We want a home trainer for people whose hand has gone weak after a stroke: a pneumatic hand rehabilitation glove, left hand and medium size first (hands 160 to 180 mm long, 70 to 90 mm across). It closes the hand and pulls it open again, over and over. Therapists also want to leave any single digit out of an exercise. From straight, each finger should curl through at least 140 degrees and the thumb 100, in no more than 6 seconds each way. I'd like 0.15 N m at every bend while closing, right into the fist, and 0.05 N m while opening.

No more than 250 g on the hand and 700 g for the whole set. Whatever isn't worn sits on a bedside table, within 200 x 170 x 65 mm. It runs from a 5 V 2 A USB-C adapter, averages no more than 7 W, and does an hour on its own charge; charging overnight is fine. Leave a 3.5 mm jack for our mirror glove accessory. If the power fails the hand must come free, and the patient needs a stop that works even when the software has hung. It should last two years at an hour a day.

We're a plastics moulder, planning 30,000 sets a year at a factory cost of about 35 euros each. Tooling money is tight, so let the digits share parts wherever they can. Our sewing room only takes flat work and charges by the minute.

# The design

## What the hand asks for

The glove must push and pull. At 100 kPa, with the push acting 13.5 mm above the cloth, 0.15 N m needs 0.15 / 0.0135 = 11 N, or 111 mm² of piston area. Life is the other hard case: an hour a day at 8 s a cycle is 450 cycles, about 330,000 in two years.

The relief valve may open as late as 132 kPa, so the air parts are sized for that pressure.

## Bellows on the back of each digit

A flat bladder along the finger can curl it, but suction only flattens the bladder and pulls nothing straight. A bellows works both ways. Pressure lengthens it while the cloth beneath holds its length, so the digit curls; suction folds it up and opens the hand.

The crests are 18 mm across, because the closest finger roots stand about 23 mm apart. In use the mean diameter is 13.6 mm, which gives 145 mm²: 14.5 N at 100 kPa and nearly 0.2 N m before the folds and the cloth take their share.

Rigid clips divide each bellows into groups of four folds, 13.8 mm apart, and each group beyond the wrap is one bending place. Index, middle and ring finger have six, the little finger five and the thumb four. A 34 degree bend lengthens a group by 13.5 x 0.593 = 8 mm, so each fold opens from 1.7 to 3.7 mm, and to about 4.7 mm in a worn fist, where the cloth stretches too.

## Blowing folds that can shut

A fold of 1.7 mm pitch and 4 mm depth is too narrow a groove to blow. The bellows is therefore blown open, at 5 mm pitch and 3.6 mm depth, then heat-set to rest at 3.75 mm. It comes from two rigid mould halves in one length, with no weld to fatigue. Two lengths serve five digits, so there are two moulds.

The resin is a polyester elastomer of 45 Shore D, with a 0.45 mm wall. LDPE would be cheaper, but it is some 2.5 times as stiff: its folds would spring back with 10 N, more than the 8.3 N that suction may be down to at the end of its stroke, and the hand would not open fully.

## Pump on the table, valves on the hand

Pump motor, cell, solenoids and vent valve weigh 48 + 44 + 32 + 9 = 133 g. Added to a glove of about 200 g they break the 250 g limit before any case or board is counted. They go into a table unit, joined to the glove by one 7 x 4 mm hose.

Selecting digits electrically would take five more solenoids. At 0.9 W each they add up to 4.5 W and break the power limit, and they cost money. Instead each digit has a quarter-turn hand valve: an acetal body and plug with a nitrile liner between them. Its wings span 26 mm for weak fingers. A welded ABS distributor on the back of the hand splits the air five ways.

A plain shut-off valve would hold its digit under pressure or suction until someone turned it, even with the power gone. The plug's bore is therefore a T, which opens a shut digit to the room through a hole in the body's side. The plug's holes are 2 mm across and the liner's 2.6 mm, so that halfway round they still overlap by 0.3 mm and no position traps air.

## Cloth sewn flat, hardware pressed on afterwards

The wrap is 2 mm loop-faced neoprene, die-cut in one piece, with a tail that hooks onto the palm. The digits' backs are 1.5 mm and their pockets 1 mm neoprene, each cut in one length. The middle finger uses the index finger's back turned over.

Sewing clips on would put stiff parts under the needle. Here each clip snaps through a slot in the cloth onto a two-pronged keeper beneath, after the last seam. Clips, root anchors, tip caps and keepers are moulded in acetal, which stands the snap strain. One clip serves all 28 middle places, and one anchor and one cap serve every digit.

The end pieces carry the thrust. With the folds shut, 154 mm² x 0.132 MPa gives 20 N, and the springing folds add about 4 N. At 13.5 mm height this tips the ends, so the anchor has a heel reaching 12 mm back and the cap a toe reaching 10 mm forward. At 24 N the cap's keeper holds 24 x 13.5 / 10 = 32 N.

## Moving the air

Closing takes roughly 170 cm³ of free air. A bought 5 L/min diaphragm pump gives 83 cm³/s free, falling to a third at 100 kPa, so a stroke should take about 3 s. Two three-way solenoid valves swap the pump's inlet and outlet between glove and room.

A sensor ends the stroke at +100 or -60 kPa. The relief valve opens at 120 kPa, plus or minus 10%, below the pump's 150 kPa shut-off. A stroke longer than 6 s is broken off.

A normally open vent valve releases the glove when the drive supply drops. The middle touch key has its own latching chip and cuts that supply without the controller.

## Table unit, tubes and leads

Two ABS shells with 2.2 mm walls meet at a low seam. The port insert and both sockets are trapped between them in slotted ribs, which saves screws. The pump lies in a silicone sleeve under a moulded clamp. The FR4 board hangs from the upper shell under a die-cut polycarbonate window, and the shell's ribs mask the digits' light.

Air lines in the unit run straight in 5 x 3 mm silicone and turn in elbows; the two that must bend are thick-walled, 5.6 x 2.4 mm. Glove tubes are 6 x 4 mm polyurethane, on barbs. No wire reaches the glove.

Pump, cell, supply, vent valve and mirror jack each have a different plug. The two stroke valves share one type, since they switch together. The hose plug's latches should let go at about 20 N, while the air pushes it with 38.5 mm² x 0.132 MPa = 5 N.

## Building and opening it

All cloth is sewn while the wrap lies flat. Keepers and clips then go on from fingertip to root, each bellows is pressed in sideways, and its inlet nipple follows. The manifold hooks onto the wrap and its tubes are tied on.

The body, liner and plug of a hand valve also fit half a turn wrong, and would then trap a shut digit's air or leak. So the finished glove is put under pressure and each valve shut in turn: its own bellows must empty at once while the others hold.

In the table unit the air line is piped on the bench, laid into the lower shell and then joined to the vent valve. Four screws from below open the case, and the leads have slack for the upper shell to lift 55 mm.

## Check against the brief

The model that follows lacks the softer cloth and the larger bellows called for under closing torque, and the supply switch called for under average power, and can't be released without them.

- **Hand size:** to be tested on hands at both ends of the range. The tail adjusts the wrap; finger pockets are 18 x 13.8 mm inside, under the keepers.
- **Any digit left out:** met, one hand valve each.
- **Curl:** to be tested. Beyond straight, the layout allows the little finger 160 degrees, the other fingers 180 and the thumb 120, but the elastomer's folds must still prove strong enough to stretch the cloth that far.
- **Stroke within 6 s:** to be tested; about 3 s estimated for closing, opening still to be worked out.
- **Closing torque, 0.15 N m:** missed in the full fist. The finger's back must stretch there. About 11 N of thrust is estimated, of which the cloth takes 8. That leaves 3 N x 13.5 mm = 0.04 N m. Softer cloth is the first remedy, but even with no pull from it 11 N gives only 0.15 N m. The bellows need more area too, to be worked out against the room between the fingers and the hold of the anchors and caps, which then take more thrust.
- **Opening torque, 0.05 N m:** to be tested; 0.06 N m estimated at the end of the stroke. The sensor may be 6 kPa out, so suction may pull there with only 154 mm² x 0.054 MPa = 8.3 N. The folds spring back with about 4 N, which leaves 4.3 N x 13.5 mm = 0.06 N m.
- **Mass:** to be weighed. 620 g for the set and 200 g for the glove are estimates.
- **Table space:** met, at 170 x 153 x 56 mm over the hose plug's barb; the hose itself runs on beyond that.
- **USB-C supply and mirror jack:** both fitted. The drives are made for 3.7 V, so the controller pulses them at 80% when the adapter feeds them at a higher voltage. They take up to 7.15 / 3.7 = 1.9 A, near the adapter's limit of 2 A before displays and controller are added; to be tested, with shorter pulses if it is passed. Charging would make it 2.2 A, so the controller pauses the charger during exercise.
- **7 W average:** not shown on the cell. The other parts' 6.4 W leave 0.6 W for the controller, whose draw must be worked out, and a full cell gives 4.2 V, so the drives must be pulsed there too. Missed on the adapter, by estimate: the supply diodes leave about 3.7 / 0.8 = 4.6 V, which makes 6.4 x 5 / 4.6 = 7.0 W before the controller. A low-loss transistor switch must replace them, with the pulses cut to 3.7 / 5 = 74%. Pump 5, stroke valves 0.9 on average, vent valve 0.35 and displays 0.16 make 6.4 W. Closing alone draws 7.3 W. Charging would add 5 V x 0.3 A = 1.5 W and make the adapter's average 8.5 W with the diodes, which is the other reason for the pause.
- **One hour:** to be tested, and the cell's own life curve to be checked. Two years at an hour a day take 730 x 6.4 = 4670 Wh, or some 500 full charges of the 2.5 Ah, 9.25 Wh cell. It usually keeps 80% of its capacity by then: 7.4 Wh / 6.4 W = 1.16 h before losses, or 1.06 h if the controller uses all that the 7 W leave it. At 80%, a 2 Ah cell would give only 0.92 h.
- **Overnight charging:** met. An hour's exercise takes 6.4 / 3.7 = 1.7 Ah, which needs about 6 h at 0.3 A and a slower end; a flat cell needs 8.3 h and the same end.
- **Hand free on power failure, and independent stop:** met. The vent valve frees the digits whose hand valve is open, and a shut hand valve opens its own digit to the room.
- **Two years' life:** to be tested; the folds' fatigue is the main risk, and their strain of up to 11% must be checked against the resin's fatigue curve. The pump must run 730 h, so its maker has to confirm the brushes' life.
- **30,000 a year, shared parts, flat sewing:** sharing and sewing met by moulded and die-cut parts, two bellows lengths, common clips and snap-on hardware. The volume isn't shown: 90,000 long and 60,000 short bellows a year come from one mould each, whose cavities and cycle times must be worked out.
- **Cost:** not costed. Hand valves, one pump and shared tools serve it; the elastomer is dearer than LDPE. Parts, sewing minutes and assembly must be priced against the 35 euros before release.

design.py (build123d, millimetres) builds the pieces and their assembly, and ends with product, the parts list, where each made piece names the folder of its shop programs. Its other words: bodies: what moves as one, the first standing still; joins: how the copies of a body hold; joints: a tree, each at 0 in the pose drawn; stops: copies that meet at the end of a range; loops: pins that close a linkage; springs: their two ends; cables: drawn only; order: each copy with the way it comes from, and how far; show: about six seconds of the product at work; stands: false if it is held, hung or bolted down; mounted: what a wall, door or bench holds; slings: cloth or cord fast to two bodies; bends: pressed aside as the other moves; yearly: how many are made in a year; spec: the ratings, loads, sizes and flows of such a product; drives: what moves each axis; tools: tool points with their payload. Part 1 of 3:

FILE: design.py
"""Pneumatic hand rehabilitation glove, left hand, size M, with its hose and pump unit."""
import functools
import math

from build123d import *


def frame(at, turn=0, rise=0, roll=0):
    """A place whose X is turned about Z, raised above the level, and rolled about itself."""
    return Pos(*at) * Rot(0, 0, turn) * Rot(0, -rise, 0) * Rot(roll, 0, 0)


def point(place, *at):
    return (place * Pos(*at)).position


def way(place, *along):
    return point(place, *along) - place.position


DRAFT, CORE_DRAFT = 1, 0.6
UP = (Align.CENTER, Align.CENTER, Align.MIN)
DOWN = (Align.CENTER, Align.CENTER, Align.MAX)

# The hand: origin on the wrap under the manifold's middle, X to the fingers, Y to the little finger
HAND = frame((0, -4, 94), 59, -6, -4)
CLOTH, BACK_T, POCKET_T, HOOK_TAPE = 2, 1.5, 1, 1.5  # wrap and straps, the digits' backs, their pockets, the hook patches
# The wrap is cut flat in one piece. It lies on eight flats and rolls from each to the next: palm, thumb's side, back of the hand, little finger's side, and the tail that closes it
PALM_Z, SLOPE = -43, frame((88, -36, 0), -17, 0, 7)
TAIL_Z = PALM_Z - HOOK_TAPE - CLOTH
WRAP_FLATS = [frame((0, 0, PALM_Z), roll=180), frame((-19, -35, 0), -21, 0, 90), frame((30, -40, -10), -20, 0, 46), SLOPE,
              Location(), frame((20, 21, 0), 19, 0, -45), frame((20, 33, 0), 13, 0, -90), frame((0, 0, TAIL_Z), roll=180)]
WRAP_ROLLS = [9, 11, 12, 20, 10, 10, 14]
CUFF, HEEL_EDGE, FLAP_EDGE = -19, 30.5, frame((60, 0, 0), rise=-27)
WEB_CORNERS, LITTLE_CORNER = [(73, -70, -5)], (66, 38, 0)
PALM_END, TAIL_FROM, TAIL_END, TAIL_CORNER, TAIL_R = 12, -12, -29, (38, -46, TAIL_Z), 8
TAIL_PATCHES_AT = [(8, -18), (8, 2)]
BINDING, BINDING_T = 7, 0.6  # fold-over elastic, 16 wide
GUSSET_SKIRT, GUSSET_DEPTHS, GUSSET_R = frame((HEEL_EDGE, -54, 0), -55, 0, 90), (4, 9), 6  # round the ball of the thumb: how deep its skirt and its lap under the wrap reach
# A strap is its right and left edge at the start, then its runs: length; skew, angle and radius of the fold at its end; where it starts to taper, and its edges at the end
WEB_STRAP_AT, WEB_BAND, WEB_WAIST, WEB_END = SLOPE * frame((-22, -25, HOOK_TAPE + CLOTH), -41), (-11.5, 11.5), (4, 11.5), (-10, 10)  # the waist passes beside the thumb, on the index finger's side
WEB_STRAP = (WEB_BAND, [(29, 11, 85, 4, 27.5, WEB_WAIST), (26, 6, 85, 8, 0, WEB_WAIST), (53, 0, 7, 12, 15, WEB_END), (28, 0, 0, 0, 0, WEB_END)])
PALM_STRAPS_AT = [frame((88, 11, -CLOTH)), frame((86, -38, -CLOTH), -22)]  # sewn under the wrap, in line with the webs of little and ring, middle and index finger
PALM_BAND, PALM_WAIST = (-6.5, 6.5), (0.5, 6.5)  # the waist passes between two fingers
PALM_STRAP = (PALM_WAIST, [(20, 0, 158, 7, 0, PALM_WAIST), (79, 0, 22, 12, 25, PALM_BAND), (33, 0, 0, 0, 0, PALM_BAND)])
WIDE_PATCH, NARROW_PATCH, PATCH_INSET = (18, 16), (26, 10), 6
PAD, PAD_X = (34, 28), 6  # self-adhesive hook tape under the manifold, between its screws; it holds 70 N in shear on the pile, and the hose pulls with 20 N at most
THREAD_D, STITCH_INSET, ZIGZAG = 0.5, 1.5, (1.4, 2.4)  # the zigzag's step and width

# The digits: a row of clips on the cloth, and four folds of bellows between each two
FOLDS, ROOT_D, NECK_D, NECK_L, SKIN = 4, 10, 9.4, 7, 0.45  # the wall
SHUT_FOLD = (1.7, 18, 0.68, 0.15)  # pitch, crest diameter, radii of crest and root, as suction stacks the folds
BLOWN_FOLD, REST_PITCH = (5, 17.2, 1, 0.6), 3.75  # the same in the mould; heat-set, the folds rest at the middle of their stroke
FOLDS_L = FOLDS * SHUT_FOLD[0]
SPAN, AXIS_H = FOLDS_L + NECK_L, 13.5  # from clip to clip along the bellows; its height over the cloth
LIFT = 4
DIGITS = {  # the first clip's place; spans; those that lie on the wrap; first one with a pocket; bent back at each clip; range of each span
    "little": (frame((77, 26, 0), 1), 6, 1, 3, LIFT, 36),
    "ring": (frame((83, 3.5, 0), -6), 7, 1, 3, LIFT, 34),
    "middle": (frame((87, -24, 0), -8), 7, 1, 3, LIFT, 34),
    "index": (SLOPE * frame((-11, -11, 0), -11), 7, 1, 3, LIFT, 34),
    "thumb": (frame((41, -54, -15), -46, -5, 52), 6, 2, 4, 0, 30),
}
FINGERS = ("little", "ring", "middle", "index")
FINGER_W, THUMB_W, THUMB_SHIFT, ROOT_SEAM, TIP_L, TIP_R = 25, 29, 2, 5, 11, 10  # a back meets the wrap ROOT_SEAM ahead of the wrap's last clip
FINGER_EDGES = [(-12, 12), (-FINGER_W / 2, FINGER_W / 2)]  # a back's right and left edge at its root seam, then at each clip until they stay the same
KNUCKLE_EDGES = [(-15, 13), (-15, 15), (-13.5, 17.5), FINGER_EDGES[-1]]  # with the web between index and middle finger
THUMB_EDGES = [(-21, 9.5), (-18, 9.5), (THUMB_SHIFT - THUMB_W / 2, THUMB_SHIFT + THUMB_W / 2)]
FINGER_DEPTH, THUMB_DEPTH, POCKET_R, POCKET_SEAM, BOW_ANGLE, BOW_TAB = 15.5, 17.5, 8, 2.5, 78, 10
SEAM_TRIM = 4.5  # backs and pockets are cut so much wider, for a seam allowance of 6; the overlock machine's knife takes it off
CREASE = (5, 11)  # length and height of the opening at a finger's crease
INLET_FREE_D = 8.6  # the first neck is blown smaller, and the nipple stretches it by a tenth
NIPPLE_L, NIPPLE_COLLAR, NIPPLE_WALL, NIPPLE_BITE, COLLAR_D, COLLAR_T = 6, 1.8, 1.1, 0.15, 12.4, 1.2  # the collar bears on the anchor's boss; the tube is tied on the barb
STEM_D, STEM_L, BUTTON_D, BUTTON_L = 7, 2.3, 10, 2.5  # the closed end inside the cap
CLIP_L, CLIP_W, CLIP_RIM, CLIP_WEB, CLIP_SOLE, CLIP_FOOT_H, HOOK_END = 6.6, 18, 1.5, 2.6, 2, 6.5, 6
INLET_END = -(SPAN + CLIP_L) / 2
PAWL_T, PAWL_LEG, PAWL_CATCH, PAWL_GAP = 0.8, 0.8, 1.3, 1.5  # it holds a neck against 6 N or more; a splayed finger pushes with 1.3 N
KEEPER_L, END_KEEPER_L, KEEPER_W, KEEPER_T, GRIP = 5, 10, 16, 1, 1.2  # a keeper under each clip squeezes the cloth to GRIP
PRONG_Y, PRONG_T, PRONG_CATCH, PRONG_HEAD, PRONG_PLAY, LEDGE = 4, 1, 0.5, 1.4, 0.1, 3.2  # its two prongs snap onto ledges in the clip, at 3% of strain
PRONG_OVER = 0.2  # a keeper goes so far past its place, until its block meets the clip's sole; the squeezed cloth draws it back onto the ledges
CLOTH_SLOT = (3, 8.4)  # for the prongs
FLANGE_W, ANCHOR_HEEL, CAP_TOE, CAP_TOE_W, CAP_TOE_T = 14, 12, 10, 7.5, 1.5  # against tipping
CAP_REAR, CAP_SIDE, CAP_CROWN, CAP_WALL, CAP_CORNER, CAP_SCALLOP = -3.3, 5.5, 8, 1.8, 8, 1.5
CAP_PAWL_L, CAP_PAWL_GAP = 7.8, 2.1  # 3.3% of strain as the stem goes in
TIE_W, TIE_T, TIE_HEAD, TIE_BORE = 2.5, 1, (4.7, 5, 3.6), 5.9

# Tubes and barbs: 6 x 4 on the glove, nowhere bent under R15; 7 x 4 for the hose, nowhere under R21; in the pump unit 5 x 3 where it runs straight, 5.6 x 2.4 where it bends
TUBE, HOSE, SMALL_TUBE, THICK_TUBE = (6, 4), (7, 4), (5, 3), (5.6, 2.4)
BARB, SMALL_BARB = (4.3, 4.8, 2), (3.4, 3.8, 1.6)  # shank, ridge, bore
BARB_L = 6

# Hand valve: X along the flow, Y to the vent that frees a shut digit
VALVE_D, VALVE_BOTTOM, VALVE_TOP, VALVE_TURN, VALVE_EDGE, VALVE_BAND = 10.4, -6, 5.5, 90, 0.6, (11, 3.2)  # the band round the barrel: diameter, top
WING_SPAN, WING_ROOT, WING_TIP, WING_H, HUB_TOP, HUB_HOLE = 26, 4.4, 2.8, 3.5, 11, 6.4
VALVE_BORE, VALVE_FLOOR, FLOOR_HOLE, KEY_W, KEY_H = 7.4, -4.5, 5.3, 2, 2  # seat and stop keys
LINER_D, LINER_BORE, LINER_L, LINER_RIBS = 7.6, 5.1, 5.2, (1.2, 8.5)  # drawn free; plug and seat squeeze its wall by a fifth
SPINDLE_D, BEAD, BEAD_L, BEAD_FLATS, SLIT = 5.5, 0.4, 1.8, 5.1, 1  # the plug's spindle and its snap
DETENT, DETENT_R = 0.2, 0.8  # two ribs in the floor's hole click into the plug's slits at open and shut
FEED_BEND_X, FEED_BEND_R = 28, 18
FEEDS = {"little": (0, 3, 12.5), "ring": (-6, 3, 15.5), "middle": (-13, 3, 17), "index": (-20, 3, 16)}  # how far each tube turns and rises, and its run to the valve; staggered, so that the wings pass
THUMB_VALVE_AT, THUMB_VALVE_SET = frame((-6, -66, 0), 57, -14, 80), 25  # far enough from the thumb's inlet for one even bend of the tube
THUMB_LOOP = [(-44, -33, 10), (-61, -55, 11), (-61, -71, 13)]
LABEL_AT, LABEL_W, LABEL_T, LABEL_LOOP, FLAG, FLAG_AT = frame((-37, -84, 14), -8, -8, 45), 9, 0.3, 300, (15, 20), 15

# Manifold
MANIFOLD_AT = HAND * Pos(0, 0, CLOTH)
MANIFOLD_REAR, MANIFOLD_NOSE, MANIFOLD_FRONT_R, MANIFOLD_SIDE_R, MANIFOLD_SIDE_CENTRE = -22, 26, 146, 48.5, (-3, 8)
MANIFOLD_H, MANIFOLD_WALL, MANIFOLD_CORNER, MANIFOLD_EDGE, PANEL_INSET, PANEL_SINK, PANEL_GROOVE = 18, 1.8, 4, 0.8, 2, 0.3, 0.7
TUBE_H, OUTLET_PITCH, REAR_PORT_Y = 9, 17, 23
OUTLET_YS = [OUTLET_PITCH * (1.5 - k) for k in range(4)]
MANIFOLD_SCREWS, MANIFOLD_SEAT = [(x, side * y) for x, y in ((-15, 30), (15, 17)) for side in (1, -1)], 4.5
CHAMBER, CHAMBER_WALL, LID_T, RIB, CHAMBER_RIB_YS = (10, 60, 8), 1.5, 1.5, 1.2, (-17, 17)  # the distributor and its seat
DIRECTOR_H, DIRECTOR_W = 0.4, 0.7  # the lid's energy director, on the middle of the distributor's rim

# Pump unit: origin on the table under its middle, the hose port toward -Y. Its right half and rear are mirrored
UNIT = frame((310, 115, 0), -28)
UNIT_A, UNIT_B, END_R, FRONT_R, CORNER_R = 85, 71.5, 130, 210, 50
UNIT_BOTTOM, SEAM, UNIT_H, WALL, UNIT_TAPER, BOTTOM_R, RIM_R = 2.5, 24, 56, 2.2, 3, 13, 2.5
FLOOR, LIP_H, LIP_T, SEAM_EDGE, PLAY = UNIT_BOTTOM + WALL, 2, 1, 0.3, 0.15
WINDOW_INSET, WINDOW_T = 4.5, 1
DECK = UNIT_H - WINDOW_T - WALL
RECESS, RECESS_SINK, PLUG_COLLAR = (55, 11), 1, (11, 5)
FLANGE, FLANGE_Y, FLANGE_T = (60, 16), -66.3, 2
SOCKET_D, SOCKET_BORE, SOCKET_FLOOR, SOCKET_BACK = 10.5, 7, -54.5, -52.5
FUNNEL, CHEEK = 0.6, (1.6, 8)  # two cheeks carry the socket behind the flange, and leave the latches a ledge all round
PLUG_NOSE, PLUG_WAIST, NOSE_LEAD, O_RING, O_RING_AT = 15.5, 4.8, 0.8, (4.5, 1.5), 12.6
LATCH_L, LATCH_W, LATCH_T, LATCH_SPAN, LATCH_CATCH, LATCH_ANGLE = 9, 2.6, 1, 8.5, 0.5, 60
HOSE_WAY = [(-61, -32, 93), (-105, -62, 48), (-118, -100, 14), (-98, -123, 4.3), (-65, -120, 4.3), (-33, -115, 4.3), (-4, -125, 4.3), (11, -155, 4.3), (28, -195, 4.3),
            (100, -222, 4.3), (180, -200, 4.3), (220, -155, 4.3), (241, -122, 4.3), (263, -88, 4.3), (270, -60, 4.5), (263, -17, 5), (261, 6, 8), (263, 23, 17)]

# Inside the pump unit
CASE_SCREWS = [(x, y) for x in (-42, 42) for y in (-52, 52)]
WELL_TOP, WELL_D, BOSS_D = 38, 7, 6
FEET, FOOT = [(x, y) for x in (-50, 50) for y in (-35, 35)], (10, 3)
VENTS, VENT = [(30 + 5 * k, -8) for k in range(6)], (2, 16)
PUMP_AT = Pos(0, 31, SEAM) * Rot(90, 0, 0)
MOTOR_D, MOTOR_L, SHAFT_D, PUMP_D = 24.4, 31, 2, 30
CASE_TOP, CARRIER_TOP, DIAPHRAGM_T, HEAD_TOP, PUMP_PORT_X = 14, 19, 1, 27, 7.5
CUP_D, CUP_WALL, CUP_CIRCLE, WOBBLE, WOBBLE_Z, TIE_CIRCLE = 11.6, 0.3, 7.6, 12, 9, 12
CUP_ROLL, CROWN_GAP = 0.6, 0.2  # the groove round a cup's piston, and its room under the head at the top of the stroke
SLEEVE_AT, SLEEVE_L, SLEEVE_D, SLEEVE_BORE, SLEEVE_FLANGE = 47, 22, 29, 23.7, (33, 2)
CLAMP_W, CLAMP_T, CLAMP_SCREW_X, SADDLE_PITCH = 12, 2, 22, 10
LINE_Y, SENSOR_X, FITTING_HUB, LINK_L, BEND_R = -30, -21, 3, 14, 7
ELBOW_Y, ELBOW_HUB, ELBOW_REACH, STUB_L, PUMP_TUBE_L = -10, 5, 7.5, 11, 30  # both lines of the pump turn in elbows, so that no thin tube is bent
SOLENOID_NOSE, SOLENOID_YOKE = (10, 12, 13), (20, 15, 13)
PRESSURE_VALVE_AT, SUCTION_VALVE_AT = Pos(-44, LINE_Y, SEAM), Pos(43, LINE_Y, SEAM)
RELIEF_AT, RELIEF, FILTER = Pos(0, LINE_Y + 18, SEAM), (8, 11), (9, 12)
VENT_VALVE, VENT_VALVE_X, VENT_VALVE_Y = (20, 12, 11), 4, -10
CELL_AT, CELL, CELL_BOARD, CELL_TAPE = Pos(-47, -15, FLOOR), (40, 52, 10), 4, 1
USB_SHELL, USB_BLOCK, USB_X = (8.9, 3.2), (7, 14, 7), 82  # USB Type-C receptacle, 8.34 x 2.56 inside
JACK_AT, JACK_NOSE, JACK_BODY = (79.5, -20), (6, 4), (12, 9, 9)  # for the mirror glove's 3.5 mm jack plug, 14 long
BOARD_Z, BOARD_T, BOARD_WIDE, BOARD_NARROW, BOARD_YS = 45.2, 1.6, 118, 68, (-52, 6, 39)
BOARD_SCREWS, BOARD_HOLE = [(-52, 32), (52, 32), (-29, -37), (29, -37)], 2.5
KEYS, KEY_SPRING = [(-27, -45), (0, -45), (27, -45), (-53, 13), (-37, 13), (37, 13), (53, 13)], (8, 0.5)
TIMER_AT, TIMER, LEVELS_AT, LEVEL, DISPLAY_H = (0, 19), (40, 13), [(-36, 29), (36, 29)], (10, 13), 7
DISPLAYS, MASK_H = [(TIMER_AT, TIMER), *((at, LEVEL) for at in LEVELS_AT)], 3
SOCKETS = {  # place, name of the pieces, series, poles. Only the two stroke valves, which switch together, have the same plug
    "charge": ((47, 22), "Supply", "XH", 4), "cell": ((-47, 22), "Cell", "XH", 3), "pump": ((-24, 9), "Lead", "XH", 2), "pressure": ((-28, -3), "Coil", "PH", 2),
    "suction": ((28, -3), "Coil", "PH", 2), "vent": ((26, 8), "Vent", "PH", 3), "mirror": ((14, -40), "Jack", "PH", 4),
}
SERIES, WIRE_D = {"XH": (2.5, 2.4, 5.75, 7, 9.8), "PH": (2, 1.9, 4.5, 6, 8)}, 1.4  # JST: pitch, length over the poles, width, height, height with its plug; wire AWG 24
SENSOR, SENSOR_PORT, SENSOR_PORT_D = (7, 7, 3.5), 5.5, 3  # XGZP6859D; its tube is stretched by a quarter and grips with 0.26 MPa
SENSOR_LOOP = [(SENSOR_X, -55, SEAM), (5, -55, 38), (5, -38, 31), (SENSOR_X, LINE_Y, 29)]  # slack, so that the upper shell lifts off
SMALL_SCREW, LARGE_SCREW = (2.2, 4.2, 1.8), (2.9, 5.5, 2.4)  # thread, head, head height
PILOT = 0.8  # of a tapping screw's thread


def stations(digit):
    """The places of a digit's clips, and of the middles between them, on the top of its cloth."""
    root, groups, _, _, lift, _ = DIGITS[digit]
    clips, middles, axis, down = [HAND * root], [], HAND * root * Pos(0, 0, AXIS_H), Pos(0, 0, -AXIS_H)
    for _ in range(groups):
        middles.append(axis * Pos(SPAN / 2, 0, 0) * down)
        clips.append(axis * Pos(SPAN, 0, 0) * Rot(0, -lift / 2, 0) * down)
        axis = axis * Pos(SPAN, 0, 0) * Rot(0, -lift, 0)
    return clips, middles


CLIPS = {digit: stations(digit)[0] for digit in DIGITS}
MIDDLES = {digit: stations(digit)[1] for digit in DIGITS}
VALVES = {digit: frame((FEED_BEND_X, y, CLOTH + TUBE_H), *FEEDS[digit][:2]) * Pos(FEEDS[digit][2], 0, 0) for digit, y in zip(FINGERS, OUTLET_YS)} | {"thumb": THUMB_VALVE_AT}
INLETS = {digit: HAND.inverse() * MIDDLES[digit][0] * Pos(INLET_END, 0, AXIS_H) for digit in DIGITS}
PLUG_AT = UNIT * Pos(0, RECESS_SINK - UNIT_B, SEAM) * Rot(0, 0, 90)


# ---------------------------------------------------------------- shared features

def turned(profile, axis=Axis.X):
    """A solid of revolution from (along, radius) points."""
    flat = profile if axis == Axis.X else [(r, z) for z, r in profile]
    with BuildPart() as body:
        with BuildSketch(Plane.XZ):
            with BuildLine():
                Polyline(*flat, close=True)
            make_face()
        revolve(axis=axis)
    return body.part


def barb(start, sizes, root=0):
    """A hose barb along X from start, sunk by root into what carries it."""
    shank, ridge, _ = (d / 2 for d in sizes)
    end = start + BARB_L
    return turned([(start - root, 0), (start - root, shank), (end - 3, shank), (end - 3, ridge), (end, shank - 0.15), (end, 0)])


def spread(length):
    """What a core pin or rib gains on each side over its length."""
    return abs(length) * math.tan(math.radians(CORE_DRAFT))


def pin(start, end, d):
    """A drafted bore or post along X, d across at its end."""
    return turned([(start, 0), (start, d / 2 + spread(end - start)), (end, d / 2), (end, 0)])


def post(start, end, d):
    """A drafted boss or hole along Z, d across at its end."""
    return turned([(start, 0), (start, d / 2 + spread(end - start)), (end, d / 2), (end, 0)], Axis.Z)


def rib(start, end, length, width):
    """A drafted rib or pocket along Z, length by width at its end."""
    with BuildPart() as body:
        with BuildSketch(Plane.XY.offset(end)):
            Rectangle(length, width)
        extrude(amount=start - end, taper=-CORE_DRAFT)
    return body.part


def tubing(path, sizes, long=False):
    with BuildPart() as body:
        with BuildSketch(Plane(path @ 0, z_dir=path % 0)):
            Circle(sizes[0] / 2)
            Circle(sizes[1] / 2, mode=Mode.SUBTRACT)
        sweep(path=path, is_frenet=long)
    return body.part


def laid_path(*straights, through=(), tangent_scalars=None):
    """Straight over each fitting, given by two points, and free between them; through leads the first free length."""
    with BuildLine() as path:
        Line(*straights[0])
        for start, end in zip(straights, straights[1:]):
            out, into = (start[1] - start[0]).normalized(), (end[1] - end[0]).normalized()
            handle = (end[0] - start[1]).length / (3 * math.cos(math.radians(out.get_angle(into) / 4)) ** 2)  # gives an even bend
            if through and start is straights[0]:
                Spline(start[1], *through, end[0], tangents=[out, into], tangent_scalars=tangent_scalars)
            else:
                Bezier(start[1], start[1] + out * handle, end[0] - into * handle, end[0])
            Line(*end)
    return path.wire()


def bent_path(*corners, radius=BEND_R):
    with BuildLine() as path:
        FilletPolyline(*corners, radius=radius) if len(corners) > 2 else Line(*corners)
    return path.wire()


# ---------------------------------------------------------------- the wrap

def across(place):
    """The plane through a place, square to its X."""
    return Plane(place * Plane.YZ.location)


def sheet(faces, spot, outward, thickness):
    """The cloth under these faces, whose outside at spot looks outward."""
    outside = Shell(faces)
    side = outside.faces().sort_by(lambda face: face.distance_to(spot))[0].normal_at().dot(outward)
    return Solid.thicken(outside, -math.copysign(thickness, side))


def laid_cloth(flats, rolls, corners, thickness, out=0):
    """A flat-cut cloth that lies on flats, or so far out from them, and rolls from each to the next.
    A roll is its radius and the planes of its rear and front edge; corners gives the further corners of a flat's edge."""
    planes, faces, lines = [Plane(flat).offset(out) for flat in flats], [], [[]]
    for before, after, (radius, rear, front) in zip(planes, planes[1:], rolls):
        centre = before.offset(-radius - out).intersect(after.offset(-radius - out)).intersect(rear)
        along = before.z_dir.cross(after.z_dir).normalized()
        lines += [[Axis(centre + plane.z_dir * (radius + out), along).intersect(edge) for edge in (rear, front)] for plane in (before, after)]
        roll = Face.revolve(Edge.make_line(*[lines[-2][0] + along * reach for reach in (-150, 150)]), before.z_dir.get_angle(after.z_dir), Axis(centre, along))
        faces.append(roll.split(rear, Keep.TOP).split(front, Keep.BOTTOM))
    for k, (plane, start, end) in enumerate(zip(planes, lines[::2], lines[1::2] + [[]])):
        further = [plane.from_local_coords(tuple(plane.to_local_coords(Vector(corner)))[:2]) for corner in corners.get(k, [])]
        faces.append(Face(Wire.make_polygon(start + further + end[::-1])))
    return sheet(faces, faces[-1].center(), planes[-1].z_dir, thickness)


def root_seam(digit):
    """The middle of the seam between the wrap and a digit's back."""
    root, _, fixed, _, lift, _ = DIGITS[digit]
    return root * Pos((fixed - 0.5) * SPAN + cloth_pitch(lift) / 2 + ROOT_SEAM, 0, 0)


def wrap_slots(digits):
    with BuildPart() as slots:
        with Locations(*[HAND.inverse() * clip for digit in digits for clip in CLIPS[digit][:DIGITS[digit][2] + 1]]):
            Box(*CLOTH_SLOT, 3 * CLOTH)
    return slots.solids()


def make_wrap():
    cuff, heel, flap = Plane.YZ.offset(CUFF), Plane.YZ.offset(HEEL_EDGE), across(FLAP_EDGE)
    fronts = [heel, heel, heel, across(root_seam("index")), flap, flap, flap]
    seams = {"index": KNUCKLE_EDGES[0], "middle": [-y for y in KNUCKLE_EDGES[0][::-1]], "ring": FINGER_EDGES[0], "little": FINGER_EDGES[0]}
    index, middle, ring, little = ([point(root_seam(digit), 0, y, 0) for y in ends] for digit, ends in seams.items())
    corners = {0: [(CUFF, PALM_END, PALM_Z), (HEEL_EDGE, PALM_END, PALM_Z)], 3: WEB_CORNERS + index, 4: middle + ring + little + [LITTLE_CORNER], 7: [TAIL_CORNER, (TAIL_FROM, TAIL_END, TAIL_Z)]}
    with BuildPart() as wrap:
        add(laid_cloth(WRAP_FLATS, [(radius, cuff, front) for radius, front in zip(WRAP_ROLLS, fronts)], corners, CLOTH))
        fillet(wrap.edges().filter_by(Axis.Z).sort_by_distance(TAIL_CORNER)[0], TAIL_R)
        add(wrap_slots(FINGERS), mode=Mode.SUBTRACT)
    return wrap.part


def make_thumb_gusset():
    heel, seam, lap = Plane.YZ.offset(HEEL_EDGE), across(root_seam("thumb")), SLOPE * Pos(0, 0, -CLOTH)
    hem, lap_edge = (Plane(flat).intersect(Plane(DIGITS["thumb"][0]).offset(-depth)) for flat, depth in zip((GUSSET_SKIRT, lap), GUSSET_DEPTHS))
    corners = {0: [hem.intersect(heel), hem.intersect(seam)], 2: [lap_edge.intersect(seam), lap_edge.intersect(heel)]}
    with BuildPart() as gusset:
        add(laid_cloth([GUSSET_SKIRT, DIGITS["thumb"][0], lap], [(GUSSET_R, heel, seam)] * 2, corners, CLOTH))
        add(wrap_slots(["thumb"]), mode=Mode.SUBTRACT)
    return gusset.part


def cuff_band(rear, front, out):
    """A band round the wrist, from and to so far ahead of the cuff's edge, standing out from both faces of the wrap."""
    corners = {0: [(CUFF + x, PALM_END, PALM_Z) for x in (rear, front)], 7: [(TAIL_FROM + x, TAIL_END, TAIL_Z) for x in (front, rear)]}
    return laid_cloth(WRAP_FLATS, [(radius, Plane.YZ.offset(CUFF + rear), Plane.YZ.offset(CUFF + front)) for radius in WRAP_ROLLS], corners, CLOTH + 2 * out, out)


def make_cuff_binding():
    """The tape is folded round the edge, and sewn through, while the wrap lies flat."""
    with BuildPart() as binding:
        add(cuff_band(-BINDING_T, BINDING, BINDING_T))
        add(cuff_band(0, 2 * BINDING, 0), mode=Mode.SUBTRACT)
    return binding.part


def fold_centre(angle, radius):
    return -CLOTH - radius if angle > 0 else radius


def strap_runs(sizes):
    """The place of each flat run of a strap (top face, middle of its start) and of the fold at its end."""
    place, places = Location(), []
    for length, skew, angle, radius, _, _ in sizes[1]:
        fold, centre = place * Pos(length, 0, 0) * Rot(0, 0, skew), fold_centre(angle, radius)
        places.append((place, fold))
        place = fold * Pos(0, 0, centre) * Rot(0, angle, 0) * Pos(0, 0, -centre) * Rot(0, 0, -skew)
    return places


def strap_edges(sizes):
    """The corners along the right and the left edge of each run."""
    (before, runs), lean_in, edges = sizes, 0, []
    for length, skew, _, _, taper_from, after in runs:
        lean = math.tan(math.radians(skew))
        edges.append([[(-y0 * lean_in, y0), *([(taper_from, y0)] if y0 != y1 else []), (length - y1 * lean, y1)] for y0, y1 in zip(before, after)])
        before, lean_in = after, lean
    return edges


def strap_end_r(edges):
    return (edges[1] - edges[0]) / 2 - 1


def strap(sizes):
    start, runs = sizes
    with BuildPart() as band:
        for k, ((_, skew, angle, radius, _, edges), (place, fold), (right, left)) in enumerate(zip(runs, strap_runs(sizes), strap_edges(sizes))):
            with BuildSketch(Plane(place)) as run:
                Polygon(*right, *left[::-1], align=None)
                if k == 0:
                    fillet(run.vertices().group_by(Axis.X)[0], strap_end_r(start))
                if not angle:
                    fillet(run.vertices().group_by(Axis.X)[-1], strap_end_r(edges))
            extrude(amount=-CLOTH)
            if angle:
                near, far = (y / math.cos(math.radians(skew)) for y in edges)
                with BuildSketch(Plane(fold * Plane.YZ.location)):
                    with Locations((near, 0)):
                        Rectangle(far - near, CLOTH, align=(Align.MIN, Align.MAX))
                revolve(axis=Axis(point(fold, 0, 0, fold_centre(angle, radius)), way(fold, 0, angle, 0)), revolution_arc=abs(angle))
    return band.part


def make_web_strap():
    return strap(WEB_STRAP)


def make_palm_strap():
    return strap(PALM_STRAP)


def patch(sizes, thickness):
    with BuildPart() as piece:
        with BuildSketch():
            RectangleRounded(*sizes, 3)
        extrude(amount=-thickness)
    return piece.part


def make_wide_hook_patch():
    return patch(WIDE_PATCH, HOOK_TAPE)


def make_narrow_hook_patch():
    return patch(NARROW_PATCH, HOOK_TAPE)


def make_manifold_pad():
    return patch(PAD, CLOTH)


# ---------------------------------------------------------------- the digits' cloth
# A digit has one back and one pocket, each cut in one length from root to tip, and no seam across it: a zigzag joins the back to the wrap, and one overlock seam runs round the pocket.
# Each is drawn as a row of panels, one from clip to clip, that bend one by one

def cloth_pitch(lift):
    return SPAN + 2 * AXIS_H * math.tan(math.radians(lift / 2))


def span_room(lift, rear=0, front=0):
    """The room between the middles of two clips, or so much beyond them, from the top of the cloth."""
    with BuildPart() as room:
        with BuildSketch(Plane.XZ):
            ends = [(cloth_pitch(lift) / 2 - z * math.tan(math.radians(lift / 2)), z) for z in (-30, 30)]
            Polygon(*[(x + front, z) for x, z in ends], *[(-x - rear, z) for x, z in ends[::-1]], align=None)
        extrude(amount=30, both=True)
    return room.part


def back_panel(edges, k, lift):
    """A back from its root seam or a clip to the next clip."""
    half, (rear, front) = cloth_pitch(lift) / 2, (edges + edges[-1:])[k:k + 2]
    start = -half if k else ROOT_SEAM - half
    with BuildPart() as panel:
        with BuildSketch():
            Polygon((start, rear[0]), (half, front[0]), (half, front[1]), (start, rear[1]), align=None)
            with Locations((-half, 0), (half, 0)):
                Rectangle(*CLOTH_SLOT, mode=Mode.SUBTRACT)
        extrude(amount=-BACK_T)
    return panel.part


def make_rear_finger_panel():
    return back_panel(FINGER_EDGES, 0, LIFT)


def make_finger_panel():
    return back_panel(FINGER_EDGES, 1, LIFT)


def make_rear_knuckle_panel():
    return back_panel(KNUCKLE_EDGES, 0, LIFT)


def make_mid_knuckle_panel():
    return back_panel(KNUCKLE_EDGES, 1, LIFT)


def make_front_knuckle_panel():
    return back_panel(KNUCKLE_EDGES, 2, LIFT)


def make_rear_thumb_panel():
    return back_panel(THUMB_EDGES, 0, 0)


def make_mid_thumb_panel():
    return back_panel(THUMB_EDGES, 1, 0)


def make_thumb_panel():
    return back_panel(THUMB_EDGES, 2, 0)


def tip_panel(right, left):
    with BuildPart() as panel:
        with BuildSketch() as outline:
            Polygon((0, right), (TIP_L, right), (TIP_L, left), (0, left), align=None)
            fillet(outline.vertices().group_by(Axis.X)[-1], TIP_R)
            Rectangle(*CLOTH_SLOT, mode=Mode.SUBTRACT)
        extrude(amount=-BACK_T)
    return panel.part


def make_finger_tip_panel():
    return tip_panel(*FINGER_EDGES[-1])


def make_thumb_tip_panel():
    return tip_panel(*THUMB_EDGES[-1])


def pocket_line(width, depth):
    """The outside of a pocket across the digit: a trough, whose edges turn out under the back for the seam."""
    seam, wall, floor = -BACK_T - POCKET_T, width / 2 - POCKET_SEAM, -BACK_T - depth
    with BuildLine(Plane.YZ.offset(-SPAN)) as line:
        FilletPolyline((-width / 2, seam), (-wall, seam), (-wall, floor), (wall, floor), (wall, seam), (width / 2, seam), radius=[POCKET_T, POCKET_R, POCKET_R, POCKET_T])
    return line.wire()


def trough(width, depth, room):
    return [face for edge in pocket_line(width, depth).edges() for face in (Face.extrude(edge, (2 * SPAN, 0, 0)) & room).faces()]


def pocket_panel(width, depth, lift, crease=False):
    with BuildPart() as room:
        add(span_room(lift))
        if crease:
            with BuildSketch(Plane.XZ):
                with Locations((cloth_pitch(lift) / 2, -BACK_T - depth)):
                    Ellipse(*CREASE)
            extrude(amount=width, both=True, mode=Mode.SUBTRACT)
    with BuildPart() as panel:
        add(sheet(trough(width, depth, room.part), (0, width / 2, -BACK_T), Vector(0, 0, -1), POCKET_T))
    return panel.part


def make_finger_pocket_mouth():
    return pocket_panel(FINGER_W, FINGER_DEPTH, LIFT, crease=True)


def make_finger_pocket_panel():
    return pocket_panel(FINGER_W, FINGER_DEPTH, LIFT)


def make_thumb_pocket_panel():
    return pocket_panel(THUMB_W, THUMB_DEPTH, 0)


def pocket_tip(width, depth):
    """The floor runs on as a bow, which is turned up and joined to the sides by two darts."""
    seam, floor, top = -BACK_T - POCKET_T, -BACK_T - depth, TIP_L - POCKET_SEAM
    with BuildLine(Plane.XZ) as keel:
        FilletPolyline((0, floor), (top - (seam - floor) / math.tan(math.radians(BOW_ANGLE)), floor), (top, seam), (TIP_L - 0.5, seam), radius=[2 * POCKET_T, POCKET_T])
    sole, *rising = keel.edges().sort_by(Axis.X)
    heel, bow, brow, tab = (Face.extrude(edge.moved(Pos(0, -w / 2, 0)), (0, w, 0)) for edge, w in zip(rising, (width - 2 * (POCKET_SEAM + POCKET_R), width, BOW_TAB, BOW_TAB)))
    with BuildPart() as room:
        with BuildSketch() as plan:
            Rectangle(TIP_L, width, align=(Align.MIN, Align.CENTER))
            fillet(plan.vertices().group_by(Axis.X)[-1], TIP_R)
        extrude(amount=2 * floor)
        split(bisect_by=Plane(frame(sole.vertices().sort_by(Axis.X)[-1], rise=BOW_ANGLE)))
    with BuildPart() as tip:
        bow &= Solid.extrude(Face(pocket_line(width, depth).close()), (2 * SPAN, 0, 0))
        add(sheet([*trough(width, depth, room.part), heel, *bow.faces(), brow, tab], (0, 0, floor), Vector(0, 0, -1), POCKET_T))
    return tip.part


def make_finger_pocket_tip():
    return pocket_tip(FINGER_W, FINGER_DEPTH)


def make_thumb_pocket_tip():
    return pocket_tip(THUMB_W, THUMB_DEPTH)


# ---------------------------------------------------------------- bellows, clips, caps
# A bellows is blown in one length of six or seven spans, with its folds open, and has no weld. It is drawn shut, as a row of spans that stretch one by one

NECK_BORE = NECK_D - 2 * SKIN


def flank(x, side, root_d, fold, inset):
    """Half a fold, from its root at x to its crest on this side: the curves of the outside, or of what lies so far inside it."""
    pitch, crest_d, crest_r, root_r = fold
    root, crest = Vector(x, root_d / 2 + root_r), Vector(x + side * pitch / 2, crest_d / 2 - crest_r)
    inward = (crest - root).normalized().rotate(Axis.Z, -side * math.degrees(math.acos((root_r + crest_r) / (crest - root).length)))
    foot, shoulder = root + inward * (root_r + inset), crest - inward * (crest_r - inset)
    with BuildLine() as line:
        TangentArc(root - (0, root_r + inset), foot, tangent=(side, 0))
        Line(foot, shoulder)
        TangentArc(crest + (0, crest_r - inset), shoulder, tangent=(-side, 0))
    return line.edges()


def bellows_room(spans, fold, inset=0, inlet_d=NECK_D, lead=0):
    """Half the section of what a whole bellows' outside encloses, or what lies so far inside it, with the open neck longer by lead."""
    pitch, mouth = fold[0], INLET_END - lead
    starts = [k * (FOLDS * pitch + NECK_L) - FOLDS_L / 2 for k in range(spans)]
    necks, stem = [inlet_d] + [NECK_D] * (spans - 1) + [STEM_D], starts[-1] + FOLDS * pitch
    rear, front, rim = stem + STEM_L + inset, stem + STEM_L + BUTTON_L - inset, BUTTON_D / 2 - inset
    with BuildSketch() as room:
        with BuildLine():
            for k, start in enumerate(starts):
                Line((start - NECK_L if k else mouth, necks[k] / 2 - inset), (start, necks[k] / 2 - inset))
                roots = [necks[k]] + [ROOT_D] * (FOLDS - 1) + [necks[k + 1]]
                for j in range(FOLDS):
                    add(flank(start + j * pitch, 1, roots[j], fold, inset) + flank(start + (j + 1) * pitch, -1, roots[j + 1], fold, inset))
            Polyline((stem, STEM_D / 2 - inset), (rear, STEM_D / 2 - inset), (rear, rim), (front, rim), (front, 0), (mouth, 0), (mouth, inlet_d / 2 - inset))
        make_face()
        fillet([room.vertices().sort_by_distance((x, rim))[0] for x in (rear, front)], 2 * SKIN - inset)
    return room.sketch


@functools.cache
def bellows(spans):
    with BuildPart() as whole:
        with BuildSketch():
            add(bellows_room(spans, SHUT_FOLD))
            add(bellows_room(spans, SHUT_FOLD, SKIN, lead=1), mode=Mode.SUBTRACT)
        revolve(axis=Axis.X)
    return whole.part


LONG_SPANS, SHORT_SPANS = DIGITS["index"][1], DIGITS["thumb"][1]


def bellows_span(k):
    with BuildPart() as span:
        with Locations((-k * SPAN, 0, 0)):
            add(bellows(LONG_SPANS))
        with Locations((0, 0, -AXIS_H)):
            add(span_room(LIFT, SPAN * (k == 0), SPAN * (k == LONG_SPANS - 1)), mode=Mode.INTERSECT)
    return span.part


def make_bellows_root():
    return bellows_span(0)


def make_bellows_section():
    return bellows_span(1)


def make_bellows_tip():
    return bellows_span(LONG_SPANS - 1)


def nipple_bores():
    """The airway through the barb, and the hollow of the spigot."""
    return pin(-NIPPLE_COLLAR - BARB_L - 1, 0, BARB[2]), pin(NIPPLE_L + 1, 0, NECK_BORE - 2 * NIPPLE_WALL)


def make_inlet_nipple():
    """The stretched neck grips the spigot with 25 N, and the anchor keeps it on the two ridges; the air pushes with 8 N at most.
    Under suction the collar brings 9 N at most onto 30 mm2 of the anchor's boss."""
    shank, ridge, collar, hub = NECK_BORE / 2 + 0.03, NECK_BORE / 2 + NIPPLE_BITE, COLLAR_D / 2, TUBE[0] / 2
    ridges = [(NIPPLE_L * k / 3, radius) for k in (1, 2) for radius in (shank, ridge)]
    with BuildPart() as nipple:
        add(turned([(-NIPPLE_COLLAR, 0), (-NIPPLE_COLLAR, hub), (-COLLAR_T, hub), (-COLLAR_T, collar), (0, collar), (0, shank), *ridges, (NIPPLE_L, INLET_FREE_D / 2 - SKIN - 0.05), (NIPPLE_L, 0)]))
        with Locations(Rot(0, 0, 180)):
            add(barb(NIPPLE_COLLAR, BARB))
        add(nipple_bores(), mode=Mode.SUBTRACT)
    return nipple.part


def keeper(length):
    """A plate with round edges toward the skin. The block between its prongs stops it as it is pressed home, and the cloth's slot bears on all three."""
    inner, top = PRONG_Y - PRONG_T, LEDGE + PRONG_HEAD
    with BuildPart() as plate:
        with BuildSketch(Plane.XY.offset(-GRIP)):
            RectangleRounded(length, KEEPER_W, 2)
        extrude(amount=-KEEPER_T)
        fillet(plate.faces().sort_by(Axis.Z)[0].edges(), 0.6 * KEEPER_T)
        with BuildSketch(Plane.YZ):
            with Locations((0, -GRIP - KEEPER_T / 2)):
                Rectangle(2 * KEEPER_W, KEEPER_T)
        extrude(amount=length, both=True, taper=CORE_DRAFT, mode=Mode.INTERSECT)
        with BuildSketch(Plane.YZ):
            Polygon((inner, -GRIP - KEEPER_T / 2), (PRONG_Y, -GRIP - KEEPER_T / 2), (PRONG_Y, LEDGE), (PRONG_Y + PRONG_CATCH, LEDGE), (PRONG_Y + PRONG_CATCH, LEDGE + 0.2),
                    (PRONG_Y - 0.2, top), (inner, top), align=None)
            mirror(about=Plane.YZ)
            with Locations((0, -PRONG_OVER)):
                Rectangle(2 * (inner - PRONG_T), GRIP + KEEPER_T / 2 - PRONG_OVER, align=(Align.CENTER, Align.MAX))
        extrude(amount=CLIP_WEB / 2, both=True)
    return plate.part


def make_keeper():
    return keeper(KEEPER_L)


def make_end_keeper():
    return keeper(END_KEEPER_L)


PRONG_ROOM = PRONG_Y - PRONG_T - PRONG_CATCH - 2 * PRONG_PLAY  # how far in a prong can bend


def prong_holes():
    with BuildPart() as holes:
        with PolarLocations(PRONG_ROOM, 2, start_angle=90):
            Box(PRONG_Y + PRONG_PLAY - PRONG_ROOM, CLIP_WEB + 2 * PRONG_PLAY, LEDGE, align=(Align.MIN, Align.CENTER, Align.MIN))
    return holes.solids()


def pawl_tip(radius):
    """Where a pawl's end butts on a neck, from the neck's middle."""
    return Vector(math.sqrt(radius ** 2 - (radius - PAWL_CATCH) ** 2) + 0.1, PAWL_CATCH - radius)


def clip_body(boss_d=0):
    """A hook on a wedge foot, open to +Y. The wedge's rim is a pawl: the neck of the bellows presses it down going in, and butts on its end after;
    the web under it is its stop."""
    half, neck = CLIP_W / 2, NECK_D / 2
    toe, knee, tip = Vector(half + 0.5, 0), Vector(half, CLIP_FOOT_H), pawl_tip(neck) + (0, AXIS_H)
    along = (tip - knee).normalized()
    under = along.rotate(Axis.Z, 90)

    def inside(gap):
        """A line so far inside the pawl and its leg, from the tip to the sole."""
        down, back = PAWL_T + gap, PAWL_LEG + gap
        corner = knee + under * down + along * ((back + under.X * down) / -along.X)
        return [tip + under * down, corner, Vector(corner.X + 0.25, CLIP_SOLE)]

    with BuildSketch() as outline:
        with BuildLine():
            hook = (HOOK_END, AXIS_H + math.sqrt(half ** 2 - HOOK_END ** 2))
            Polyline((-half, AXIS_H), (-half, 0), toe, knee, tip, *inside(0), *inside(PAWL_GAP)[::-1], (PAWL_GAP, AXIS_H - neck + 0.2),
                     (0, AXIS_H), (0, AXIS_H + neck), (3, AXIS_H + neck), (HOOK_END, AXIS_H + neck + 0.5), hook)
            ThreePointArc(hook, (0, AXIS_H + half), (-half, AXIS_H))
        make_face()
        fillet([outline.vertices().sort_by_distance(corner)[0] for corner in inside(0)[1:]], 0.5)
        with Locations((0, AXIS_H)):
            Circle(neck, mode=Mode.SUBTRACT)
    with BuildSketch() as pocket:  # cored out from both faces, to a web
        with BuildLine():
            inner = half - CLIP_RIM
            hook = Vector(inner, 0).rotate(Axis.Z, 35) + (0, AXIS_H)
            Polyline((-inner, AXIS_H), (-inner, CLIP_SOLE), *inside(0.7 * PAWL_GAP)[::-1], (0, AXIS_H), (HOOK_END + 1, AXIS_H + 2), hook)
            ThreePointArc(hook, (0, AXIS_H + inner), (-inner, AXIS_H))
        make_face()
        fillet(pocket.vertices().sort_by_distance((-inner, CLIP_SOLE))[0], 0.6)
        if boss_d:
            with Locations((0, AXIS_H)):
                Circle(boss_d / 2, mode=Mode.SUBTRACT)
    with BuildPart() as clip:
        with BuildSketch(Plane.YZ):
            add(outline.sketch)
        extrude(amount=CLIP_L / 2, taper=CORE_DRAFT)
        with BuildSketch(Plane.YZ.offset(CLIP_WEB / 2)):
            add(pocket.sketch)
        extrude(amount=CLIP_L, mode=Mode.SUBTRACT)
        mirror(about=Plane.YZ)
        add(prong_holes(), mode=Mode.SUBTRACT)
        with Locations((0, 0, LEDGE)):  # windows in the web for the prongs' heads
            with PolarLocations(PRONG_ROOM, 2, start_angle=90):
                Box(PRONG_Y + PRONG_CATCH + 0.3 - PRONG_ROOM, CLIP_L, PRONG_HEAD + 0.2, align=(Align.MIN, Align.CENTER, Align.MIN), mode=Mode.SUBTRACT)
    return clip.part


def make_clip():
    """The bent bellows lifts it with 9 N: 4 MPa on the prongs' catches."""
    return clip_body()


def make_root_anchor():
    """The first clip of a digit takes the whole thrust of its bellows on a boss: 19 N lift its keeper with 21 N, over the heel, which bends at 20 MPa."""
    with BuildPart() as anchor:
        with BuildSketch(Plane.YZ.offset(-CLIP_WEB)):
            Rectangle(FLANGE_W, CLIP_SOLE, align=(Align.CENTER, Align.MIN))
        extrude(amount=CLIP_WEB - ANCHOR_HEEL, taper=CORE_DRAFT)
        fillet(anchor.faces().sort_by(Axis.X)[0].edges().sort_by(SortBy.LENGTH)[:2], 1.5)
        split(bisect_by=Plane(frame((0, 0, 0), rise=-CORE_DRAFT)))
        add(clip_body(COLLAR_D))
    return anchor.part


def cap_body(inset=0):
    """The tip cap, or what lies so far inside its walls. It is open to +Y."""
    top, half = AXIS_H + CLIP_W / 2, CLIP_W / 2
    with BuildPart() as body:
        with BuildSketch(Plane.XZ.offset(-half - 0.5)):
            with BuildLine():
                Polyline((CAP_SIDE, top), (CAP_REAR, top), (CAP_REAR, 0), (CAP_SIDE, 0))
                ThreePointArc((CAP_SIDE, 0), (CAP_CROWN, top / 2), (CAP_SIDE, top))
            make_face()
            if inset:
                offset(amount=-inset, kind=Kind.INTERSECTION)
        extrude(amount=CLIP_W + 0.5 - inset, taper=DRAFT)
        with BuildSketch(Plane.YZ):  # the closed side is rounded like the clips
            with Locations((inset - half - 0.1, top - inset)):
                Rectangle(2 * CLIP_W, 2 * top, align=(Align.MIN, Align.MAX))
            fillet(vertices().group_by(Axis.X)[0].sort_by(Axis.Y)[-1], CAP_CORNER - inset)
        extrude(amount=CLIP_W, both=True, mode=Mode.INTERSECT)
    return body.part

def cap_keyhole():
    """The slot in the cap's rear wall. The stem of the bellows snaps in over a pawl, which points at the stem's centre and so is not cammed aside."""
    radius, half = STEM_D / 2, CLIP_W / 2
    tip = pawl_tip(radius)
    along = tip.normalized()
    root, mouth = tip + along * CAP_PAWL_L, along * ((half + 1) / along.X)
    under, floor = along.rotate(Axis.Z, -90) * PAWL_T, along.rotate(Axis.Z, -90) * (PAWL_T + CAP_PAWL_GAP)
    slit = [tip + floor - along * PAWL_GAP, root + (under + floor) / 2, root + under, tip + under]
    with BuildPart() as slot:
        with BuildSketch(Plane.YZ.offset(CAP_REAR + CAP_WALL + 0.3)):
            with Locations((0, AXIS_H)):
                Circle(radius)
                Polygon((0, 0), *slit, tip, mouth, (half + 1, radius + 1), (3, radius), (0, radius), align=None)
        extrude(amount=-CAP_WALL - 1)
    return slot.part


def cap_scallop():
    with BuildPart() as scallop:
        with Locations(((CAP_REAR + CAP_SIDE) / 2, CLIP_W / 2 + 4.5 - CAP_SCALLOP, AXIS_H)):
            Cylinder(4, CLIP_W, align=UP)
    return scallop.part


def cap_room():
    """The hollow of the cap, less the step in its floor that is the ledge for the prongs."""
    with BuildPart() as room:
        add(cap_body(CAP_WALL))
        with BuildSketch(Plane.XZ.offset(-CLIP_W)):
            with Locations((CLIP_WEB - spread(CLIP_W), LEDGE - spread(CLIP_W + PRONG_Y + PRONG_CATCH))):
                Rectangle(CLIP_L, LEDGE, align=(Align.MAX, Align.MAX))
        extrude(amount=2 * CLIP_W, taper=-CORE_DRAFT, mode=Mode.SUBTRACT)
    return room.part


CAP_TOE_TOP = Plane.XY.offset(CAP_TOE_T).rotated((DRAFT, 0, 0))


def make_tip_cap():
    """It takes the thrust at the other end: 19 N lift its keeper with 26 N, over the toe: 12 MPa on the prongs' catches."""
    with BuildPart() as cap:
        with BuildSketch() as sole:
            half = [(CAP_REAR + 0.5, FLANGE_W / 2), (CAP_SIDE, FLANGE_W / 2), (CAP_TOE, CAP_TOE_W / 2)]
            Polygon(*[(x, -y) for x, y in half], *half[::-1], align=None)
            fillet(sole.vertices().group_by(Axis.X)[-1], 1.5)
        extrude(amount=CAP_WALL)
        split(bisect_by=CAP_TOE_TOP, keep=Keep.BOTTOM)
        add(cap_body())
        add([cap_room(), cap_keyhole(), cap_scallop(), *prong_holes()], mode=Mode.SUBTRACT)
    return cap.part


def make_cable_tie():
    radius = TIE_BORE / 2
    with BuildPart() as tie:
        with BuildSketch(Plane.YZ):
            Circle(radius + TIE_T)
            Circle(radius, mode=Mode.SUBTRACT)
        extrude(amount=TIE_W / 2, both=True)
        with Locations((0, 0, radius + TIE_T / 2)):
            Box(*TIE_HEAD, align=UP)
    return tie.part


# ---------------------------------------------------------------- hand valves, tubes, label

def valve_airway(side):
    with BuildPart() as bore:
        with Locations(Rot(0, 0, 90 - 90 * side)):
            add(pin(VALVE_D / 2 + BARB_L + 1, 0, BARB[2]))
    return bore.part


def valve_seat():
    """The bore for the liner, with the grooves for its ribs, and the hole in the floor, with its two detent ribs."""
    hole = FLOOR_HOLE / 2
    with BuildPart() as seat:
        add(post(VALVE_TOP, VALVE_FLOOR, VALVE_BORE))
        add(rib(VALVE_TOP, -LINER_L / 2, *LINER_RIBS))
        add(turned([(VALVE_FLOOR, 0), (VALVE_FLOOR, hole + 0.5), (VALVE_FLOOR - 0.7, hole), (VALVE_BOTTOM, hole), (VALVE_BOTTOM, 0)], Axis.Z))
        with PolarLocations(hole - PLAY - DETENT + DETENT_R, 2, start_angle=90):
            add(turned([(VALVE_BOTTOM, 0), (VALVE_BOTTOM, DETENT_R), (VALVE_FLOOR - 0.7, DETENT_R), (VALVE_FLOOR - 0.1, 0.1), (VALVE_FLOOR - 0.1, 0)], Axis.Z), mode=Mode.SUBTRACT)
    return seat.part


def make_valve_body():
    with BuildPart() as body:
        add(post(0, VALVE_TOP, VALVE_D))
        add(post(0, VALVE_BAND[1], VALVE_BAND[0] - 2 * spread(VALVE_BAND[1])))
        add(post(0, VALVE_BOTTOM, VALVE_BAND[0] - 2 * spread(VALVE_BOTTOM)))
        fillet(body.faces().sort_by(Axis.Z)[0].edges(), VALVE_EDGE)
        with PolarLocations(0, 2):
            add(barb(VALVE_D / 2, BARB, root=1))
        add(valve_seat(), mode=Mode.SUBTRACT)
        for side in (1, -1):
            add(valve_airway(side), mode=Mode.SUBTRACT)
        with Locations(Rot(0, 0, 90)):  # the vent
            add(pin(VALVE_D, 0, BARB[2]), mode=Mode.SUBTRACT)
        with BuildSketch(Plane.XY.offset(VALVE_TOP - KEY_H)):  # the plug's keys run a quarter turn in these notches
            with PolarLocations(0, 2):
                with Locations((-KEY_W / 2, -KEY_W / 2)):
                    Rectangle(VALVE_D, VALVE_D, align=(Align.MIN, Align.MIN))
        extrude(amount=KEY_H, mode=Mode.SUBTRACT)
    return body.part


def make_valve_liner():
    """Greased inside, it seals round both ports and the vent, and keeps the plug where it is set. Its holes are wide enough to overlap the plug's halfway round, so that no air is trapped."""
    with BuildPart() as liner:
        with BuildSketch():
            Circle(LINER_D / 2)
            Rectangle(*LINER_RIBS)
            Circle(LINER_BORE / 2, mode=Mode.SUBTRACT)
        extrude(amount=LINER_L / 2, both=True)
        Cylinder(BARB[2] / 2 + 0.3, VALVE_D, rotation=(0, 90, 0), mode=Mode.SUBTRACT)
        Cylinder(BARB[2] / 2 + 0.3, VALVE_D, rotation=(-90, 0, 0), align=UP, mode=Mode.SUBTRACT)
    return liner.part


HUB_BOTTOM = VALVE_TOP + 0.2
PLUG_END = VALVE_BOTTOM - 0.2 - BEAD_L


def plug_hollows():
    """The hollow in the hub, and the slit hollow that lets the bead spring."""
    with BuildPart() as upper:
        add(post(HUB_TOP + 1, HUB_BOTTOM + 1.5, HUB_HOLE))
        add(post(HUB_BOTTOM + 1.5, BARB[2] / 2 + 1.3, SPINDLE_D - 2.5))
    with BuildPart() as lower:
        add(post(PLUG_END - 1, -LINER_L / 2, FLOOR_HOLE - 2.2))
        with PolarLocations(0, 2, angular_range=180):
            add(rib(PLUG_END - 1, -LINER_L / 2, VALVE_D, SLIT))
    return upper.part, lower.part


def make_valve_plug():
    """The bead is flat beside each slit, so that it passes the detent ribs before its four fingers meet."""
    foot, spindle, collar, bead = FLOOR_HOLE / 2 - PLAY, SPINDLE_D / 2, VALVE_BORE / 2 - 0.05, FLOOR_HOLE / 2 + BEAD
    with BuildPart() as plug:
        add(turned([(PLUG_END, 0), (PLUG_END, foot - 0.1), (PLUG_END + BEAD_L - 0.4, bead), (PLUG_END + BEAD_L, bead), (PLUG_END + BEAD_L, foot),
                    (-LINER_L / 2 - 0.8, foot), (-LINER_L / 2, spindle), (VALVE_TOP - KEY_H - 0.2, spindle), (VALVE_TOP - KEY_H - 0.2, collar), (HUB_BOTTOM, collar), (HUB_BOTTOM, 0)], Axis.Z))
        with BuildSketch(Plane.XY.offset(PLUG_END)):
            Circle(VALVE_D / 2)
            Rectangle(BEAD_FLATS, BEAD_FLATS, mode=Mode.SUBTRACT)
        extrude(amount=BEAD_L, mode=Mode.SUBTRACT)
        with BuildSketch(Plane.XY.offset(HUB_TOP - WING_H)) as wings:
            Polygon((0, WING_ROOT / 2), (-WING_SPAN / 2, WING_TIP / 2), (-WING_SPAN / 2, -WING_TIP / 2), (0, -WING_ROOT / 2), (WING_SPAN / 2, -WING_TIP / 2), (WING_SPAN / 2, WING_TIP / 2), align=None)
            fillet([v for v in wings.vertices() if abs(v.X) > 1], WING_TIP * 0.4)
        extrude(amount=WING_H, taper=DRAFT)
        fillet(plug.faces().sort_by(Axis.Z)[-1].edges(), VALVE_EDGE)
        with BuildPart() as hub:
            add(post(HUB_BOTTOM, HUB_TOP, VALVE_D))
            fillet(hub.faces().sort_by(Axis.Z)[-1].edges(), VALVE_EDGE)
        with Locations((0, 0, HUB_BOTTOM)):
            Box(VALVE_D - 0.2, KEY_W, KEY_H, align=DOWN)
        add(plug_hollows(), mode=Mode.SUBTRACT)
        Cylinder(BARB[2] / 2, VALVE_D, rotation=(0, 90, 0), mode=Mode.SUBTRACT)
        Cylinder(BARB[2] / 2, VALVE_D, rotation=(90, 0, 0), align=UP, mode=Mode.SUBTRACT)  # the leg of the T, which meets the digit's port when shut
    return plug.part


def over_barb(place, side, start):
    """The two ends of the straight on which a tube covers a barb, in the way of the place's X."""
    ends = [point(place, side * (start + 0.3), 0, 0), point(place, side * (start + BARB_L), 0, 0)]
    return ends[::side]


def feed_tube(digit):
    y, z = OUTLET_YS[FINGERS.index(digit)], CLOTH + TUBE_H
    return tubing(bent_path((CHAMBER[0] / 2 + 0.5, y, z), (FEED_BEND_X, y, z), over_barb(VALVES[digit], -1, VALVE_D / 2)[1], radius=FEED_BEND_R), TUBE)


def branch_tube(digit):
    return tubing(laid_path(over_barb(VALVES[digit], 1, VALVE_D / 2), over_barb(INLETS[digit], -1, NIPPLE_COLLAR)), TUBE)


def make_little_feed_tube():
    return feed_tube("little")


def make_ring_feed_tube():
    return feed_tube("ring")


def make_middle_feed_tube():
    return feed_tube("middle")


def make_index_feed_tube():
    return feed_tube("index")


def make_thumb_feed_tube():
    start = [Vector(x, -REAR_PORT_Y, CLOTH + TUBE_H) for x in (-CHAMBER[0] / 2 - 0.5, MANIFOLD_REAR - 1)]
    label = [point(LABEL_AT, side * LABEL_W / 2, 0, 0) for side in (-1, 1)]
    return tubing(laid_path(start, label, over_barb(THUMB_VALVE_AT, -1, VALVE_D / 2), through=THUMB_LOOP), TUBE)


def make_little_tube():
    return branch_tube("little")


def make_ring_tube():
    return branch_tube("ring")


def make_middle_tube():
    return branch_tube("middle")


def make_index_tube():
    return branch_tube("index")


def make_thumb_tube():
    return branch_tube("thumb")


def make_hose():
    start = [point(MANIFOLD_AT, x, REAR_PORT_Y, TUBE_H) for x in (-CHAMBER[0] / 2 - 0.5, MANIFOLD_REAR - 2)]
    return tubing(laid_path(start, over_barb(PLUG_AT, -1, PLUG_COLLAR[1]), through=HOSE_WAY, tangent_scalars=(1, 1)), HOSE, long=True)


def make_label():
    """A flag whose band is stuck round the tube; the tube runs along X."""
    radius = TUBE[0] / 2
    with BuildPart() as label:
        with BuildSketch(Plane.XY.offset(radius)):
            Rectangle(LABEL_W, FLAG_AT, align=(Align.CENTER, Align.MAX))
            with Locations((0, -FLAG_AT)):
                Ellipse(FLAG[0] / 2, FLAG[1] / 2)
        extrude(amount=LABEL_T)
        with BuildSketch(Plane.XZ):
            with Locations((0, radius)):
                Rectangle(LABEL_W, LABEL_T, align=(Align.CENTER, Align.MIN))
        revolve(axis=Axis((0, 0, 0), (-1, 0, 0)), revolution_arc=LABEL_LOOP)
    return label.part


# ---------------------------------------------------------------- manifold

def manifold_plan(inset=0):
    x, y = MANIFOLD_SIDE_CENTRE
    with BuildSketch() as plan:
        with Locations((MANIFOLD_REAR + inset, 0)):
            Rectangle(100, 100, align=(Align.MIN, Align.CENTER))
        for centre, radius in (((x, y), MANIFOLD_SIDE_R), ((x, -y), MANIFOLD_SIDE_R), ((MANIFOLD_NOSE - MANIFOLD_FRONT_R, 0), MANIFOLD_FRONT_R)):
            with Locations(centre):
                Circle(radius - inset, mode=Mode.INTERSECT)
        fillet([v for v in plan.vertices() if abs(v.Y) > 1], MANIFOLD_CORNER - inset)
    return plan.sketch


def manifold_body(inset=0):
    with BuildPart() as body:
        with BuildSketch():
            add(manifold_plan(inset))
        extrude(amount=MANIFOLD_H - inset, taper=DRAFT)
        fillet(body.faces().sort_by(Axis.Z)[-1].edges(), MANIFOLD_EDGE)
    return body.part


MANIFOLD_PORTS = [(1, y, TUBE[0]) for y in OUTLET_YS] + [(-1, -REAR_PORT_Y, TUBE[0]), (-1, REAR_PORT_Y, HOSE[0])]  # side, y, tube
